**Kick-off: bare frame for a 6-inch racing quadcopter**

Hobby dealers who supply FPV race pilots want a long-bodied quadcopter frame, sold bare. The pilot fits everything that flies it. We expect 2,000 frames a year. It is a mid-priced product: cost matters, but so does surviving a season.

It has to accept:

- four 6-inch (152.4 mm) propellers on motors that pull up to 14 N each. Motor bases are M3 with opposite screws 16 to 19 mm apart, or M2 on 12 x 12 or 12 x 16 mm. Propellers may touch neither each other nor the frame at full throttle
- a 36 mm square flight controller, M3 on a 30.5 mm square
- the pilot's camera plate: 1.5 mm thick, leaning back about 17 degrees, with an 8 mm wide tab at top and bottom and 35 mm of upright height between them
- a battery of three or four lithium cells (16.8 V at most), of any length and up to 35 mm thick, under a 20 mm strap. With an action camera it weighs 4 N.

Battery current, 60 A steady and 160 A for ten seconds, arrives on 12 AWG leads. It must reach four speed controllers (15 A steady, 40 A for ten seconds each, 16 AWG leads), the flight controller and the video gear. Organisers also ask for position lights: green to starboard, red to port, white astern.

The frame may weigh 180 g and measure 270 x 220 x 65 mm without propellers, to fit the carrying case. The finished aircraft weighs about 750 g. It flies outdoors at up to 45 °C and lands on bare ground.

Crashes are routine. A broken corner must be replaceable trackside with one hand key, leaving the electronics fastened. Dealers want few kinds of spare.

We are a circuit-board and light machining shop. We cannot supply carbon-fibre sheet, and our placing line takes nothing narrower than 45 mm.

**Design reasoning**

**Where the four propellers can go**

Two loads govern. Each motor pulls up with 14 N at the end of a long lever. Four of them lift a 750 g aircraft at 56 / 7.4 = 7.6 g, so the 4 N of battery and camera presses on its deck with 30 N.

The long body has to lie between the propellers. At the nose it is 42 mm wide, with posts on both sides of the camera. Half of that, a propeller radius of 76.2 mm and about 7 mm of air put the motors 104 mm from the centreline. A square pattern of 208 mm would then be about 238 mm long over its tips, and the case allows 220. It would also stretch the arms from 131 to 147 mm. So I shorten the pattern fore and aft to 160 mm, which leaves 7.6 mm between front and rear propellers. At 155 mm the gap would be 2.6 mm, less than I expect the arms' play alone to take.

The frame measures 238 x 192 mm over the arm tips.

**Arms that break one at a time**

A single plate with four arms is the lightest and stiffest layout, but one broken corner scraps all of it. I take four separate arms. Each is flat and the same on both faces, so turning it over gives the mirrored corner, and the dealer stocks one spare.

Carbon laminate would be the best sheet, at nearly three times the stiffness, but we can't supply it. Aluminium 7075 in the same thicknesses brings the frame to about 220 g. Phenolic sheet, at 7 GPa, bends three times as far as glass and epoxy laminate at 22 GPa. I choose black unclad glass laminate, which our board line drills and routes.

The arm leaves the edge of the plate above it 32 mm from the centre, so 99 mm hangs free. At 17 x 4 mm its second moment is 91 mm⁴, and 14 N bends it by 14 x 99³ / (3 x 22,000 x 91) = 2.3 mm. In 3 mm it would be 5.4 mm. In 5 mm the four arms gain 19 g, which uses up the mass allowance. So 4 mm it is. If the outer two screws carried the whole moment, with both holes taken out of one section, the stress would be 14 x 106 / 28.8 = 52 MPa, against about 400.

**Holding the roots without nuts**

The arms lie under a 2 mm bottom plate, their roots mitred to right-angled points that meet under the centre with 0.3 mm between them. Three M3 screws come up through each root. One sits near the centre, one on the 30.5 mm stack square and one further out.

Loose nuts on top would need a spanner under the circuit boards, which the brief rules out. A second plate below the arms adds mass and still needs threads. Instead I put tapped aluminium pieces on the bottom plate: one centre block for the four inner screws, and a link for the outer two of each arm. All five weigh about 7 g. Round pilots below their threads stand in 4.8 mm holes in the plate, so they can't turn when a screw does. The pilots are 1.6 mm long and stop 0.4 mm short of the arm, so the screws always clamp the plate.

Thrust levers the arm over the plate's edge and pulls the inner screw down. If that screw works alone, it sees 14 x 99 / 24 = 58 N. The M3 x 10 screws have 5.5 mm of thread there.

The link's stack end rises into a 6 mm post for the electronics. An M3 x 8 screw enters it from below. A nylon spacer's stud enters from above, through the distribution board, and stops 0.7 mm short of the screw. An arm therefore comes off with three screws while the boards stay fastened.

At 2,000 frames a year I mill these pieces from 6061 bar. Casting tools would have little volume to pay them back.

**Battery above, ground below**

A 35 mm battery under the belly needs legs longer than itself, and with 43 mm from arms to top plate the frame would pass 65 mm. It goes on top. Eight bought M3 standoffs, 35 mm long to suit the camera plate, carry a 2 mm top plate. Their positions leave a clear bay of 77 mm for the boards. The battery load bends the top plate across that bay. Its weakest section there, through the window and strap slots, keeps 16 mm of width and sees 15.2 x 19 / 10.7 = 27 MPa.

The strap slots are 22 mm long, centred 3 mm ahead of the middle of the motor pattern. Two rubber pads, 2 mm thick, lift a pack of any length over the 1.65 mm screw heads. Under the arms, foam pads 10 mm high keep the root screws 8.35 mm off flat ground.

The camera plate's slots are 2.4 mm wide, because a leaning 1.5 mm plate takes up 1.5 / cos 17° + 2 tan 17° = 2.2 mm in a 2 mm deck.

**Sixty amperes and three small lights**

A wiring loom means hand-made joints that carry the full current. I use a board of 1.2 mm FR4 with two heavy copper planes, on the four posts. A tongue at its rear brings the battery's holes 5.5 mm out from under the flight controller, with 28 mm of height for 12 AWG leads to bend in. One pair of holes for a speed controller lies beside each arm. Three small pairs at the front feed the flight controller, the video gear and, through a 0.5 A fuse, the lights. The battery input itself is unfused, as is usual on racing aircraft.

The lights are three side-firing diodes in series on a 16 x 20 mm board, taped under the top plate ahead of the strap. They draw 10 mA on four cells, 0.17 W. Their bought 35 V capacitor has twice the supply's voltage. Both boards are narrower than 45 mm, so they run through placing on panels with rails. The pilot solders all leads.

**Putting it together**

The clamp pieces go into the bottom plate by their pilots, and the plate is turned over onto them. Each arm is laid on and screwed down in turn, its three screws tightened to about 0.9 N m. Landing pads, standoffs, distribution board and spacers follow. The light board is taped to the top plate before that is screwed on, and the battery pads go on last. All screws are M3 button heads with medium threadlocker and a 2 mm key.

**Against the brief**

- Size: met, 238 x 192 x 55 mm of 270 x 220 x 65.
- Mass: met by estimate, about 160 g of 180. Arms are 77 g, decks 36, standoffs 12, screws 19, clamp pieces 7, the rest about 9. The 140 g in the specification holds for carbon laminate.
- Thrust of 14 N: met on stress, with 52 MPa in the arm root and about 2 x 14 x 77 / 22 = 98 MPa across the bottom plate's waist at the inner holes, even without the centre block's help, against about 400. With the root's give I expect about 3.7 mm of lift at the motor, to be tested.
- Propellers clear of the frame: met by estimate, 6.8 mm at rest and about 4 mm with the arms' play and full thrust.
- Propellers clear of each other: to be tested. Of 7.6 mm, I estimate that thrust takes 1.6 and play 3.2, or 4.7 with the loosest holes. That leaves as little as 1.3 mm. If they touch, the pattern must grow fore and aft.
- Motor bases, flight controller, camera plate and strap: met. Slots take M3 screws 16 to 19 mm apart and M2 on 12 x 12 to 12 x 16 mm, the spacers stand on 30.5 mm, the 8 mm tabs get 8.4 mm and the 20 mm strap 22 mm.
- Battery load: met, 27 MPa of about 400.
- Currents, and the light board's tape at 45 °C: to be tested for temperature. The copper isn't in the model yet; its thickness must first be worked out for 160 A.
- Lights: the diodes aren't drawn yet. Visibility to be tested, since a thick strap may shade the white one; the board would then have to hang lower.
- Trackside repair: met for the frame's own screws, with one arm for all corners. The motor, and a speed controller if it sits on the arm, still have to be moved across, and a landing pad stuck on. M2 motor screws need a smaller key; whether the one key must cover them is still to be asked of the dealers.
- Landing: clearance met; the foam's life on bare ground is to be tested.
- Surviving a season of crashes: open, and to be tested. An arm takes about 110 x 29 / 2 = 1,600 N mm before it breaks, the aircraft's fall from 0.2 m onto one motor. Either the arm gets stronger or the buyer accepts broken arms as routine spares, which is still to be asked.
- Cost: not costed. The milled clamp pieces are the first place to look for savings.

The glass laminate is the main compromise. A knock of about 110 N at the motor breaks an arm (400 x 28.8 / 106). With a 40 g motor the arm's first mode is near 46 Hz, from 14 N over 3.7 mm and 45 g of moving mass, which the pilot's controller tuning will have to respect. Only 1.7 mm of laminate remains outside the outer root hole, so I'd look there first after a crash.

design.py (build123d, millimetres) builds the pieces and their assembly, and ends with product, the parts list, where each made piece names the folder of its shop programs. Its other words: bodies: what moves as one, the first standing still; joins: how the copies of a body hold; joints: a tree, each at 0 in the pose drawn; order: each copy with the way it comes from, and how far; show: about six seconds of the product at work; carries: the load of its use; yearly: how many are made in a year; spec: the ratings, loads, sizes and flows of such a product.

FILE: design.py
"""Long-body FPV racing quadcopter frame for 6-inch propellers, as sold: without motors, camera, battery or wiring."""

import math

from build123d import *


# Motor pattern, 262 across the diagonal; the nose points to -y
MOTOR_X, MOTOR_Y = 104, 80
ARM_REACH = math.hypot(MOTOR_X, MOTOR_Y)
ARM_ANGLE = math.degrees(math.atan2(MOTOR_Y, MOTOR_X))
CORNERS = [(1, 1), (-1, 1), (-1, -1), (1, -1)]

# Fasteners: ISO 7380 M3 button screws
THREAD, PITCH = 3, 0.5
HEAD_D, HEAD_H, HEAD_RIM, HEAD_CROWN_D, HEAD_DOME_R = 5.7, 1.65, 0.25, 2.6, 3
KEY_AF, KEY_DEPTH = 2, 1.1
TIP_CHAMFER = 0.35
DECK_SCREW_L, ARM_SCREW_L, STACK_SCREW_L = 8, 10, 8
ROOT_HOLE_D, CLEAR_HOLE_D = 3.1, 3.2
THREAD_LEAD_IN = 0.3

# The three screws of an arm root, from the centre of the frame
STACK_PITCH = 30.5  # standard 30.5 x 30.5 M3 flight controller stack
INNER_BOLT = (6.25, 4.7)
STACK_BOLT = (STACK_PITCH / 2, STACK_PITCH / 2)
OUTER_BOLT = (23, 11)

# Arm, along its own x from the centre of the frame
ARM_T = 4
ARM_ROOT_W = 17
ROOT_GAP = 0.3  # between the mitres of neighbouring arms, each of which may be routed 0.1 over
ROOT_TIP_R, ROOT_HEEL_R = 1, 3
# One side of the motor pad, from the neck to the tip: along the arm from the motor's axis, across, corner radius
MOTOR_PAD = [(-19, 9, 30), (-6, 13, 25), (1.5, 14, 1.8), (3.2, 15.7, 1.5), (7.5, 14.3, 7), (11.2, 10.5, 1.5), (10.2, 6.8, 1.8), (13.8, 5.5, 1.5)]
ARM_TIP, ARM_TIP_R = 14.8, 15
MOTOR_SPANS = (16, 19)  # standard M3 motor bases, whose opposite screws stand 16 or 19 apart
MOTOR_RELIEF_D, MOTOR_RELIEF_BLEND = 7, 0.5
SMALL_MOTOR_HOLE_D = 2.2
SMALL_MOTOR_SPANS = (12, 16)  # standard 12 x 12 and 12 x 16 M2 bases of smaller motors

# Landing pad
PAD_L, PAD_W, PAD_H = 26, 12, 10
PAD_AT = 97

# Standoffs, bought
STANDOFF_D, STANDOFF_L = 5, 35
STANDOFF_X = 15
STANDOFF_YS = (-84, -44, 38, 70)
STANDOFF_CHAMFER = 0.2
STANDOFF_THREAD_L = 8
RIB_PITCH, RIB_COUNT, RIB_GROOVE_R, RIB_DEPTH = 0.7, 48, 0.5, 0.1  # the knurl, drawn as its rows

# Both decks
DECK_T = 2
DECK_W = 33  # between the ears
EAR_R, EAR_BLEND = 3.7, 2
DECK_TAIL_Y = 72
WINDOW_R = 2
WIDE_SLOT = (16, 7)
TAB_SLOT_L, TAB_SLOT_W, TAB_RELIEF_L, TAB_BLEND = 8.4, 2.4, 4.4, 0.4  # for a tab of the owner's 1.5 mm camera plate, which leans back 17 degrees

# Bottom plate
BOTTOM_NOSE_Y = -86
WING_ROOT_Y, WING_X, WING_YS, WAIST_X = 29, 26.8, (18, 8), 16
WING_R, WAIST_R = 3.5, 5
BOTTOM_TAB_Y = -81
BOTTOM_SLOT_YS = (-57, 35, 50, 65)
NOSE_SLOT, NOSE_SLOT_Y = (9, 3), -70.5
SIDE_SLOT, SIDE_SLOT_AT = (5, 2.2), (9.3, -68)

# Top plate
TOP_NOSE_Y = -88
NOTCH_W, NOTCH_Y, NOTCH_R = 23, -76, 5
HORN_X, HORN_BACK_Y, HORN_R = 21, -81, 2
TOP_TAB_Y = -70
TOP_SLOT_Y = -59
TIE_SLOT, TIE_SLOT_Y = (15, 2.5), -38
STRAP_SLOT = (22, 2.5)  # for a 20 mm battery strap, which passes behind the light board
STRAP_AT = (12, (STANDOFF_YS[1] + STANDOFF_YS[2]) / 2)  # midway between the screw heads, and close to the centre of thrust
MID_WINDOW, MID_WINDOW_Y = (12, 22), STRAP_AT[1]
TAIL_WINDOW, TAIL_WINDOW_Y = (22, 14), 54

# Non-slip pads before and behind the strap, which carry a battery of any length above the screw heads
BATTERY_PAD, BATTERY_PAD_T, BATTERY_PAD_R, BATTERY_PAD_PITCH = (30, 16), 2, 2, 44

# Tapped clamp pieces on top of the bottom plate
CLAMP_T, CLAMP_R, CLAMP_CHAMFER = 4, 3.2, 0.3
HOLLOW_LONG, HOLLOW_SHORT = (7, 1.4), (5, 0.9)  # radius and depth of the hollows in the centre block's sides
POST_D, POST_H = 6, 6
# Each thread runs on through a pilot that stands in the bottom plate and stops short of the arm, in the thinnest sheet too
PILOT_HOLE_D, PILOT_PLAY, PILOT_L, PILOT_LEAD_IN = 4.8, 0.1, 1.6, 0.1
PILOT_D = PILOT_HOLE_D - PILOT_PLAY
LINK_L = math.dist(STACK_BOLT, OUTER_BOLT)

# Boards
POWER_BOARD_W, POWER_BOARD_T, POWER_BOARD_R = 36, 1.2, 2.5
TONGUE_W, TONGUE_Y, TONGUE_BLEND = 26, 28, 1  # takes the battery's leads out from under the flight controller
BATTERY_HOLE_D, BATTERY_AT = 3, (7, 23.5)  # for 12 AWG leads
ESC_HOLE_D, ESC_PLUS_AT, ESC_MINUS_AT = 2, (14.5, 2.4), (14.5, 8.2)  # for the tips of the speed controllers' 16 AWG leads, which lie flat
AUX_HOLE_D, AUX_PITCH, AUX_XS, AUX_Y = 1, 3.4, (-7.4, 0, 7.4), -15.5  # pairs for the flight controller, the video gear and the lights
AUX_PAIRS = [[(x + side * AUX_PITCH / 2, AUX_Y) for side in (1, -1)] for x in AUX_XS]
SPACER_AF, SPACER_L, SPACER_CORNER_D, SPACER_CHAMFER = 5.5, 6, 6.5, 0.4
SPACER_STUD_L = 4.5  # ends 0.7 above the stack screw, so that an arm comes off without disturbing the boards
SPACER_THREAD_L = 5  # takes an M3 x 5 or M3 x 6 screw through a 1.6 mm flight controller
LIGHT_BOARD, LIGHT_BOARD_T, LIGHT_BOARD_R = (16, 20), 0.8, 1
LIGHT_BOARD_Y = -25
TAPE, TAPE_T, TAPE_R = (15, 19), 0.5, 1
CAPACITOR, CAPACITOR_R = (6, 3.2, 2.8), 0.4  # EIA 6032-28 case
CAPACITOR_AT = (3.5, 7)  # on the light board, which hangs face down

# Heights above the floor
ARM_Z = PAD_H
BOTTOM_Z = ARM_Z + ARM_T
FLOOR_Z = BOTTOM_Z + DECK_T
TOP_Z = FLOOR_Z + STANDOFF_L
POWER_BOARD_Z = FLOOR_Z + POST_H
LIGHT_BOARD_Z = TOP_Z - TAPE_T

ON_BASE = (Align.CENTER, Align.CENTER, Align.MIN)
STANDOFF_SPOTS = [(side * STANDOFF_X, y) for y in STANDOFF_YS for side in (-1, 1)]


def pair(point):
    """A point and its mirror image across the body."""
    return [point, (-point[0], point[1])]


def four(point):
    """A point and its mirror images in the other three corners of the frame."""
    return [(sx * point[0], sy * point[1]) for sx, sy in CORNERS]


def on_arm(point):
    """A point of the frame in the coordinates of the arm that lies under it."""
    return tuple(Vector(point).rotate(Axis.Z, -ARM_ANGLE))[:2]


def from_below(spot, z):
    return Location((*spot, z), (180, 0, 0))


def rounded_outline(corners):
    """A sketch through corners (x, y, radius); a radius of 0 leaves the corner sharp."""
    with BuildSketch(mode=Mode.PRIVATE) as outline:
        Polygon(*[corner[:2] for corner in corners], align=None)
        for x, y, radius in corners:
            if radius:
                fillet(outline.vertices().sort_by_distance((x, y, 0))[0], radius)
    return outline.sketch


def sharp_corners(sketch):
    """The vertices at which a sketch's edges meet at an angle."""
    found = []
    for vertex in sketch.vertices():
        ways = [e.tangent_at(end) for e in sketch.edges() for end in (0, 1) if (e @ end - vertex.center()).length < 1e-4]
        if ways[0].cross(ways[1]).length > 0.01:
            found.append(vertex)
    return found


def tab_slot(y):
    """A sketch of the crosswise slot for the camera plate, relieved at both ends."""
    with BuildSketch(mode=Mode.PRIVATE) as slot:
        with Locations((0, y)):
            Rectangle(TAB_SLOT_L - TAB_SLOT_W, TAB_SLOT_W)
            with GridLocations(TAB_SLOT_L - TAB_SLOT_W, 0, 2, 1):
                SlotOverall(TAB_RELIEF_L, TAB_SLOT_W, rotation=90)
        fillet(sharp_corners(slot.sketch_local), TAB_BLEND)
    return slot.sketch


def rib_heights():
    return [STANDOFF_L / 2 + (k - (RIB_COUNT - 1) / 2) * RIB_PITCH for k in range(RIB_COUNT)]


def make_arm():
    """One flat arm serves all four corners: two of them lie turned over."""
    half, gap, angle = ARM_ROOT_W / 2, ROOT_GAP / 2, math.radians(ARM_ANGLE)
    point = on_arm((gap, gap))
    heel_left = on_arm((gap, (half + gap * math.sin(angle)) / math.cos(angle)))
    heel_right = on_arm(((half + gap * math.cos(angle)) / math.sin(angle), gap))
    pad = [(ARM_REACH + along, across, radius) for along, across, radius in MOTOR_PAD]
    corners = [(*point, ROOT_TIP_R), (*heel_right, ROOT_HEEL_R), *[(x, -y, r) for x, y, r in pad],
               (ARM_REACH + ARM_TIP, 0, ARM_TIP_R), *reversed(pad), (*heel_left, ROOT_HEEL_R)]
    with BuildPart() as arm:
        extrude(rounded_outline(corners), amount=ARM_T)
        with BuildSketch(Plane.XY.shift_origin((ARM_REACH, 0, 0))) as motor_base:
            Circle(MOTOR_RELIEF_D / 2)
            SlotCenterToCenter(SMALL_MOTOR_SPANS[0], SMALL_MOTOR_HOLE_D, rotation=90)
            fillet(sharp_corners(motor_base.sketch_local), MOTOR_RELIEF_BLEND)
            with PolarLocations(sum(MOTOR_SPANS) / 4, 4, start_angle=45):
                SlotCenterToCenter((MOTOR_SPANS[1] - MOTOR_SPANS[0]) / 2, CLEAR_HOLE_D)
            with PolarLocations(sum(SMALL_MOTOR_SPANS) / 4, 2):
                SlotCenterToCenter((SMALL_MOTOR_SPANS[1] - SMALL_MOTOR_SPANS[0]) / 2, SMALL_MOTOR_HOLE_D)
        extrude(amount=ARM_T, mode=Mode.SUBTRACT)
        with Locations(*[on_arm(bolt) for bolt in (INNER_BOLT, STACK_BOLT, OUTER_BOLT)]):
            Hole(ROOT_HOLE_D / 2)
    return arm.part


def make_bottom_plate():
    side = [(DECK_W / 2, -WING_ROOT_Y, WAIST_R), (WING_X, -WING_YS[0], WING_R), (WING_X, -WING_YS[1], WING_R)]
    side = [(DECK_W / 2, BOTTOM_NOSE_Y, 0), *side, (WAIST_X, 0, WAIST_R), *[(x, -y, r) for x, y, r in reversed(side)], (DECK_W / 2, DECK_TAIL_Y, 0)]
    deck = rounded_outline([*side, *[(-x, y, r) for x, y, r in reversed(side)]])
    with BuildPart() as plate:
        with BuildSketch() as outline:
            add(deck)
            with Locations(*STANDOFF_SPOTS):
                Circle(EAR_R)
            fillet(sharp_corners(outline.sketch_local), EAR_BLEND)
        extrude(amount=DECK_T)
        with BuildSketch():
            with Locations(*[(0, y) for y in BOTTOM_SLOT_YS]):
                RectangleRounded(*WIDE_SLOT, WINDOW_R)
            with Locations((0, NOSE_SLOT_Y)):
                SlotOverall(*NOSE_SLOT, rotation=90)
            with Locations(*pair(SIDE_SLOT_AT)):
                SlotOverall(*SIDE_SLOT)
        extrude(amount=DECK_T, mode=Mode.SUBTRACT)
        extrude(tab_slot(BOTTOM_TAB_Y), amount=DECK_T, mode=Mode.SUBTRACT)
        with Locations(*four(INNER_BOLT), *four(STACK_BOLT), *four(OUTER_BOLT)):
            Hole(PILOT_HOLE_D / 2)
        with Locations(*STANDOFF_SPOTS):
            Hole(CLEAR_HOLE_D / 2)
    return plate.part


def make_top_plate():
    side = [(NOTCH_W / 2, NOTCH_Y, NOTCH_R), (NOTCH_W / 2, TOP_NOSE_Y, HORN_R), (HORN_X, TOP_NOSE_Y, HORN_R), (HORN_X, HORN_BACK_Y, HORN_R),
            (DECK_W / 2, HORN_BACK_Y, EAR_BLEND), (DECK_W / 2, DECK_TAIL_Y, 0)]
    deck = rounded_outline([*side, *[(-x, y, r) for x, y, r in reversed(side)]])
    with BuildPart() as plate:
        with BuildSketch() as outline:
            add(deck)
            with Locations(*STANDOFF_SPOTS[2:]):  # the front pair stands under the horns
                Circle(EAR_R)
            fillet(sharp_corners(outline.sketch_local), EAR_BLEND)
        extrude(amount=DECK_T)
        with BuildSketch():
            for size, y in ((WIDE_SLOT, TOP_SLOT_Y), (MID_WINDOW, MID_WINDOW_Y), (TAIL_WINDOW, TAIL_WINDOW_Y)):
                with Locations((0, y)):
                    RectangleRounded(*size, WINDOW_R)
            with Locations((0, TIE_SLOT_Y)):
                SlotOverall(*TIE_SLOT)
            with Locations(*pair(STRAP_AT)):
                SlotOverall(*STRAP_SLOT, rotation=90)
        extrude(amount=DECK_T, mode=Mode.SUBTRACT)
        extrude(tab_slot(TOP_TAB_Y), amount=DECK_T, mode=Mode.SUBTRACT)
        with Locations(*STANDOFF_SPOTS):
            Hole(CLEAR_HOLE_D / 2)
    return plate.part


def make_centre_block():
    """The common nut of the four inner arm screws, located by its pilots."""
    half_x, half_y = INNER_BOLT[0] + CLAMP_R, INNER_BOLT[1] + CLAMP_R
    with BuildPart() as block:
        with BuildSketch() as outline:
            RectangleRounded(2 * half_x, 2 * half_y, CLAMP_R)
            with GridLocations(0, 2 * (half_y + HOLLOW_LONG[0] - HOLLOW_LONG[1]), 1, 2):
                Circle(HOLLOW_LONG[0], mode=Mode.SUBTRACT)
            with GridLocations(2 * (half_x + HOLLOW_SHORT[0] - HOLLOW_SHORT[1]), 0, 2, 1):
                Circle(HOLLOW_SHORT[0], mode=Mode.SUBTRACT)
            fillet(sharp_corners(outline.sketch_local), CLAMP_R)
        extrude(amount=CLAMP_T)
        chamfer(block.edges().group_by(Axis.Z)[-1], CLAMP_CHAMFER)
        with BuildSketch():
            with Locations(*four(INNER_BOLT)):
                Circle(PILOT_D / 2)
        extrude(amount=-PILOT_L)
        chamfer(block.edges().group_by(Axis.Z)[0], CLAMP_CHAMFER)
        with Locations(*[from_below(spot, -PILOT_L) for spot in four(INNER_BOLT)]):
            CounterSinkHole(THREAD / 2, THREAD / 2 + PILOT_LEAD_IN, PILOT_L + CLAMP_T, 90)
    return block.part


def make_clamp_link():
    """The nut of an arm's two outer screws, located and clocked by its pilots; its post, at the origin, carries the distribution board."""
    spots = [(0, 0), (LINK_L, 0)]
    with BuildPart() as link:
        with BuildSketch():
            with Locations((LINK_L / 2, 0)):
                SlotCenterToCenter(LINK_L, 2 * CLAMP_R)
        extrude(amount=CLAMP_T)
        with BuildSketch(Plane.XY.offset(CLAMP_T)):
            Circle(POST_D / 2)
        extrude(amount=POST_H - CLAMP_T)
        with BuildSketch():
            with Locations(*spots):
                Circle(PILOT_D / 2)
        extrude(amount=-PILOT_L)
        chamfer(link.edges().group_by(Axis.Z)[0], CLAMP_CHAMFER)
        with Locations(*[from_below(spot, -PILOT_L) for spot in spots]):
            CounterSinkHole(THREAD / 2, THREAD / 2 + PILOT_LEAD_IN, PILOT_L + POST_H, 90)
        chamfer(link.faces().sort_by(Axis.Z)[-1].inner_wires()[0].edges(), THREAD_LEAD_IN)
    return link.part


def make_standoff():
    """Knurled for the fingers, and tapped M3 at both ends."""
    radius = STANDOFF_D / 2
    with BuildPart() as standoff:
        with BuildSketch(Plane.XZ) as section:
            Rectangle(radius, STANDOFF_L, align=Align.MIN)
            chamfer(section.vertices().group_by(Axis.X)[-1], STANDOFF_CHAMFER)
            with Locations(*[(radius + RIB_GROOVE_R - RIB_DEPTH, z) for z in rib_heights()]):
                Circle(RIB_GROOVE_R, mode=Mode.SUBTRACT)
        revolve(axis=Axis.Z)
        with Locations(Location((0, 0, STANDOFF_L)), from_below((0, 0), 0)):
            CounterSinkHole(THREAD / 2, THREAD / 2 + THREAD_LEAD_IN, STANDOFF_THREAD_L, 90)
    return standoff.part


def make_landing_pad():
    with BuildPart() as pad:
        with BuildSketch():
            SlotOverall(PAD_L, PAD_W)
        extrude(amount=PAD_H)
    return pad.part


def make_battery_pad():
    with BuildPart() as pad:
        with BuildSketch():
            RectangleRounded(*BATTERY_PAD, BATTERY_PAD_R)
        extrude(amount=BATTERY_PAD_T)
    return pad.part


def make_distribution_board():
    half = POWER_BOARD_W / 2
    side = [(half, -half, POWER_BOARD_R), (half, half, POWER_BOARD_R), (TONGUE_W / 2, half, TONGUE_BLEND), (TONGUE_W / 2, TONGUE_Y, POWER_BOARD_R)]
    with BuildPart() as board:
        extrude(rounded_outline([*side, *[(-x, y, r) for x, y, r in reversed(side)]]), amount=POWER_BOARD_T)
        with Locations(*four(STACK_BOLT)):
            Hole(CLEAR_HOLE_D / 2)
        with Locations(*pair(BATTERY_AT)):
            Hole(BATTERY_HOLE_D / 2)
        with Locations(*four(ESC_PLUS_AT), *four(ESC_MINUS_AT)):
            Hole(ESC_HOLE_D / 2)
        with Locations(*[spot for spots in AUX_PAIRS for spot in spots]):
            Hole(AUX_HOLE_D / 2)
    return board.part


def make_light_board():
    """The small board under the top plate."""
    with BuildPart() as board:
        with BuildSketch():
            RectangleRounded(*LIGHT_BOARD, LIGHT_BOARD_R)
        extrude(amount=LIGHT_BOARD_T)
    return board.part


def make_board_tape():
    """Double-sided foam tape, which holds the light board and insulates it from the deck."""
    with BuildPart() as tape:
        with BuildSketch():
            RectangleRounded(*TAPE, TAPE_R)
        extrude(amount=TAPE_T)
    return tape.part


def make_capacitor():
    with BuildPart() as capacitor:
        Box(*CAPACITOR, align=ON_BASE)
        fillet(capacitor.edges().filter_by_position(Axis.Z, CAPACITOR[2] / 2, CAPACITOR[2]), CAPACITOR_R)
    return capacitor.part


def make_stack_spacer():
    with BuildPart() as spacer:
        Cylinder(SPACER_CORNER_D / 2, SPACER_L, align=ON_BASE)
        chamfer(spacer.edges().filter_by(GeomType.CIRCLE), SPACER_CHAMFER)
        with BuildSketch():
            RegularPolygon(SPACER_AF / 2, 6, major_radius=False, rotation=30)
        extrude(amount=SPACER_L, mode=Mode.INTERSECT)
        with BuildSketch():
            Circle(THREAD / 2)
        extrude(amount=-SPACER_STUD_L)
        chamfer(spacer.edges().group_by(Axis.Z)[0], TIP_CHAMFER)
        with Locations((0, 0, SPACER_L)):
            Hole(THREAD / 2, SPACER_THREAD_L)
    return spacer.part


def button_screw(length):
    with BuildPart() as screw:
        with BuildSketch(Plane.XZ):
            with BuildLine():
                Polyline((HEAD_CROWN_D / 2, HEAD_H), (0, HEAD_H), (0, -length), (THREAD / 2 - TIP_CHAMFER, -length),
                         (THREAD / 2, TIP_CHAMFER - length), (THREAD / 2, 0), (HEAD_D / 2, 0), (HEAD_D / 2, HEAD_RIM))
                RadiusArc((HEAD_D / 2, HEAD_RIM), (HEAD_CROWN_D / 2, HEAD_H), -HEAD_DOME_R)
            make_face()
        revolve(axis=Axis.Z)
        with BuildSketch(Plane.XY.offset(HEAD_H)):
            RegularPolygon(KEY_AF / 2, 6, major_radius=False)
        extrude(amount=-KEY_DEPTH, mode=Mode.SUBTRACT)
    return screw.part


def make_deck_screw():
    return button_screw(DECK_SCREW_L)


def make_arm_screw():
    return button_screw(ARM_SCREW_L)


def make_stack_screw():
    return button_screw(STACK_SCREW_L)


def heading(x, y):
    return math.degrees(math.atan2(y, x))


def arm_place(sx, sy):
    turned_over = Location((0, 0, ARM_T), (180, 0, 0)) if sx * sy < 0 else Location()
    return Location((0, 0, ARM_Z), (0, 0, heading(sx * MOTOR_X, sy * MOTOR_Y))) * turned_over


def link_place(post, end):
    return Location((*post, FLOOR_Z), (0, 0, heading(end[0] - post[0], end[1] - post[1])))


if __name__ == "__main__":
    arm, clamp_link, standoff, landing_pad = make_arm(), make_clamp_link(), make_standoff(), make_landing_pad()
    deck_screw, arm_screw, stack_screw, stack_spacer = make_deck_screw(), make_arm_screw(), make_stack_screw(), make_stack_spacer()
    battery_pad = make_battery_pad()
    face_down = Location((0, LIGHT_BOARD_Y, LIGHT_BOARD_Z), (0, 180, 0))
    assembly = Compound(children=[
        Location((0, 0, BOTTOM_Z)) * make_bottom_plate(),  # Bottom plate-1
        *[arm_place(sx, sy) * arm for sx, sy in CORNERS],  # Arm
        Location((0, 0, FLOOR_Z)) * make_centre_block(),  # Centre block-1
        *[link_place(post, end) * clamp_link for post, end in zip(four(STACK_BOLT), four(OUTER_BOLT))],  # Clamp link
        *[from_below(spot, ARM_Z) * arm_screw for spot in four(INNER_BOLT) + four(OUTER_BOLT)],  # Arm screw
        *[from_below(spot, ARM_Z) * stack_screw for spot in four(STACK_BOLT)],  # Stack screw
        Location((0, 0, POWER_BOARD_Z)) * make_distribution_board(),  # Distribution board-1
        *[Location((*spot, POWER_BOARD_Z + POWER_BOARD_T)) * stack_spacer for spot in four(STACK_BOLT)],  # Stack spacer
        *[Location((*spot, FLOOR_Z)) * standoff for spot in STANDOFF_SPOTS],  # Standoff
        *[from_below(spot, BOTTOM_Z) * deck_screw for spot in STANDOFF_SPOTS],  # Deck screw
        Location((0, 0, TOP_Z)) * make_top_plate(),  # Top plate-1
        *[Location((*spot, TOP_Z + DECK_T)) * deck_screw for spot in STANDOFF_SPOTS],  # Deck screw
        *[Location((0, STRAP_AT[1] + side * BATTERY_PAD_PITCH / 2, TOP_Z + DECK_T)) * battery_pad for side in (-1, 1)],  # Battery pad
        Location((0, LIGHT_BOARD_Y, LIGHT_BOARD_Z)) * make_board_tape(),  # Board tape-1
        face_down * make_light_board(),  # Light board-1
        face_down * Location((*CAPACITOR_AT, LIGHT_BOARD_T)) * make_capacitor(),  # Capacitor-1
        *[Rot(0, 0, heading(*motor)) * Pos(PAD_AT, 0) * landing_pad for motor in four((MOTOR_X, MOTOR_Y))],  # Landing pad
    ])


def copies(name, first, last):
    return [f"{name}-{number}" for number in range(first, last + 1)]


def thread(x, y, z_from, z_to, male=False):
    return {"male": male, "d": THREAD, "pitch": PITCH, "from": [x, y, z_from], "to": [x, y, z_to]}


# black unclad glass and epoxy laminate (FR4 or G10: 22 GPa, 400 MPa in bending). Full thrust gives about 55 MPa in arm root and bottom plate,
# lifts each motor 3.7 mm and leaves 6 mm between the propellers; an arm bears a knock of 100 N at its motor
LAMINATE = "FR4"
ALUMINIUM, RUBBER = "aluminium 6061-T6", "rubber CR"
CARBON_GREY, ANODISED_BLACK = "#3a3a3c plastic", "#2a2a2d anodised"
MOTOR_THRUST = 14  # newtons, the most that a 2207 motor gives on 4 cells
DECK_LOAD, FULL_THROTTLE_G = 4, 7.6  # newtons of a 4-cell battery and an action camera; acceleration of a 750 g aircraft
UP, DOWN = [0, 0, 1], [0, 0, -1]

# The frame has no axis or drive of its own, and is sold unwired. Its rails, which the owner solders up:
#   battery, 3 or 4 lithium cells, 16.8 V at most, 60 A steady and 160 A for 10 s: into J1 of the distribution board, unfused as on all racing aircraft
#   speed controllers, 15 A each steady and 40 A for 10 s: J2 to J5 of the distribution board, one pair of pads beside each arm
#   flight controller with its receiver, 0.5 A, and camera with video transmitter, 0.6 A, each with its own regulator: J7 and J8 of the distribution board
#   lights, 10 mA on 4 cells and 4 mA on 3: through the 0.5 A fuse F1 and J6 of the distribution board to J1 of the light board
product = {
    "name": "FPV racing quadcopter frame, 6 inch, long body",
    "yearly": 2000,
    "pieces": {
        "Bottom plate": {"folder": "bottom_plate", "material": LAMINATE, "finish": CARBON_GREY},
        "Top plate": {"folder": "top_plate", "material": LAMINATE, "finish": CARBON_GREY},
        "Arm": {"folder": "arm", "material": LAMINATE, "finish": CARBON_GREY},
        "Centre block": {"folder": "centre_block", "material": ALUMINIUM, "finish": ANODISED_BLACK,
                         "threads": [thread(x, y, -PILOT_L, CLAMP_T) for x, y in four(INNER_BOLT)]},
        "Clamp link": {"folder": "clamp_link", "material": ALUMINIUM, "finish": ANODISED_BLACK,
                       "threads": [thread(0, 0, -PILOT_L, POST_H), thread(LINK_L, 0, -PILOT_L, CLAMP_T)]},
        "Standoff": {"bought": f"knurled round standoff M3 x {STANDOFF_L}, female-female, outside {STANDOFF_D}, aluminium",
                     "material": ALUMINIUM, "finish": ANODISED_BLACK, "grams": 1.5,
                     "threads": [thread(0, 0, 0, STANDOFF_THREAD_L), thread(0, 0, STANDOFF_L, STANDOFF_L - STANDOFF_THREAD_L)]},
        "Battery pad": {"folder": "battery_pad", "material": RUBBER, "finish": "black rubber"},
        "Landing pad": {"folder": "landing_pad", "material": "foam", "finish": "black foam"},
        "Board tape": {"folder": "board_tape", "material": "foam", "finish": "black foam"},
        "Distribution board": {"folder": "distribution_board", "material": "FR4", "finish": "white plastic"},
        "Light board": {"folder": "light_board", "material": "FR4", "finish": "white plastic"},
        "Capacitor": {"bought": "tantalum capacitor 10 uF 35 V, EIA 6032-28", "finish": "#e0701c plastic", "grams": 0.2},
        "Stack spacer": {"bought": f"male-female hexagon standoff M3 x {SPACER_L} + {SPACER_STUD_L}, {SPACER_AF} across flats, nylon",
                         "material": "PA6", "finish": "#8a8a88 plastic", "grams": 0.17,
                         "threads": [thread(0, 0, 0, -SPACER_STUD_L, male=True), thread(0, 0, SPACER_L, SPACER_L - SPACER_THREAD_L)]},
        "Deck screw": {"bought": f"ISO7380 M3x{DECK_SCREW_L}", "finish": "blackened steel"},
        "Arm screw": {"bought": f"ISO7380 M3x{ARM_SCREW_L}", "finish": "blackened steel"},
        "Stack screw": {"bought": f"ISO7380 M3x{STACK_SCREW_L}", "finish": "blackened steel"},
    },
    "bodies": {"frame": ["Bottom plate-1"]},
    # Every screw also takes medium threadlocker, and "glue" is the pads' and the tape's own pressure-sensitive adhesive
    "joins": [
        *[[f"Landing pad-{number}", f"Arm-{number}", "glue"] for number in range(1, 5)],
        *[[pad_copy, "Top plate-1", "glue"] for pad_copy in copies("Battery pad", 1, 2)],
        ["Board tape-1", "Top plate-1", "glue"],
        ["Light board-1", "Board tape-1", "glue"],
        ["Capacitor-1", "Light board-1", "solder"],
    ],
    "joints": [],
    # The bottom plate takes the clamp pieces on their pilots and is turned over onto them; each arm is then laid on and screwed down in turn.
    # A standoff is gripped by its knurl while its screw goes in.
    "order": [
        {"put": ["Bottom plate-1"]},
        {"put": ["Centre block-1", *copies("Clamp link", 1, 4)], "from": UP, "travel": 20},
        *[{"put": put, "from": DOWN, "travel": 20} for number in range(1, 5)
          for put in ([f"Arm-{number}"], [f"Arm screw-{number}", f"Arm screw-{number + 4}", f"Stack screw-{number}"])],
        {"put": copies("Landing pad", 1, 4), "from": DOWN, "travel": 20},
        *[{"put": [f"{name}-{number}"], "from": way, "travel": 20} for number in range(1, 9) for name, way in (("Standoff", UP), ("Deck screw", DOWN))],
        {"put": ["Distribution board-1"], "from": UP, "travel": 40},
        {"put": copies("Stack spacer", 1, 4), "from": UP, "travel": 40},
        {"group": "light", "steps": [
            {"put": ["Light board-1"]},
            {"put": ["Capacitor-1"], "from": DOWN, "travel": 10}]},
        {"group": "top deck", "steps": [
            {"put": ["Top plate-1"]},
            {"put": ["Board tape-1"], "from": DOWN, "travel": 10},
            {"put": ["@light"], "from": DOWN, "travel": 15}]},
        {"put": ["@top deck"], "from": UP, "travel": 25},
        {"put": copies("Deck screw", 9, 16), "from": UP, "travel": 20},
        {"put": copies("Battery pad", 1, 2), "from": UP, "travel": 10},
    ],
    "show": [{"light": True, "seconds": 6}],
    "carries": [{"on": ["Top plate-1"], "newtons": DECK_LOAD}],
    "spec": {
        "grams": 140,
        "size": [238, 192, 55],
        "volts": 16.8,
        "loads": [
            *[{"on": f"Arm-{number}", "newtons": MOTOR_THRUST, "way": UP, "at": [x, y, BOTTOM_Z]}
              for number, (x, y) in enumerate(four((MOTOR_X, MOTOR_Y)), start=1)],
            {"on": "Top plate-1", "newtons": DECK_LOAD * FULL_THROTTLE_G, "way": DOWN, "at": [0, 0, TOP_Z + DECK_T]},
        ],
        "mates": [["Distribution board-1", f"holes {STACK_PITCH}"]],
    },
}
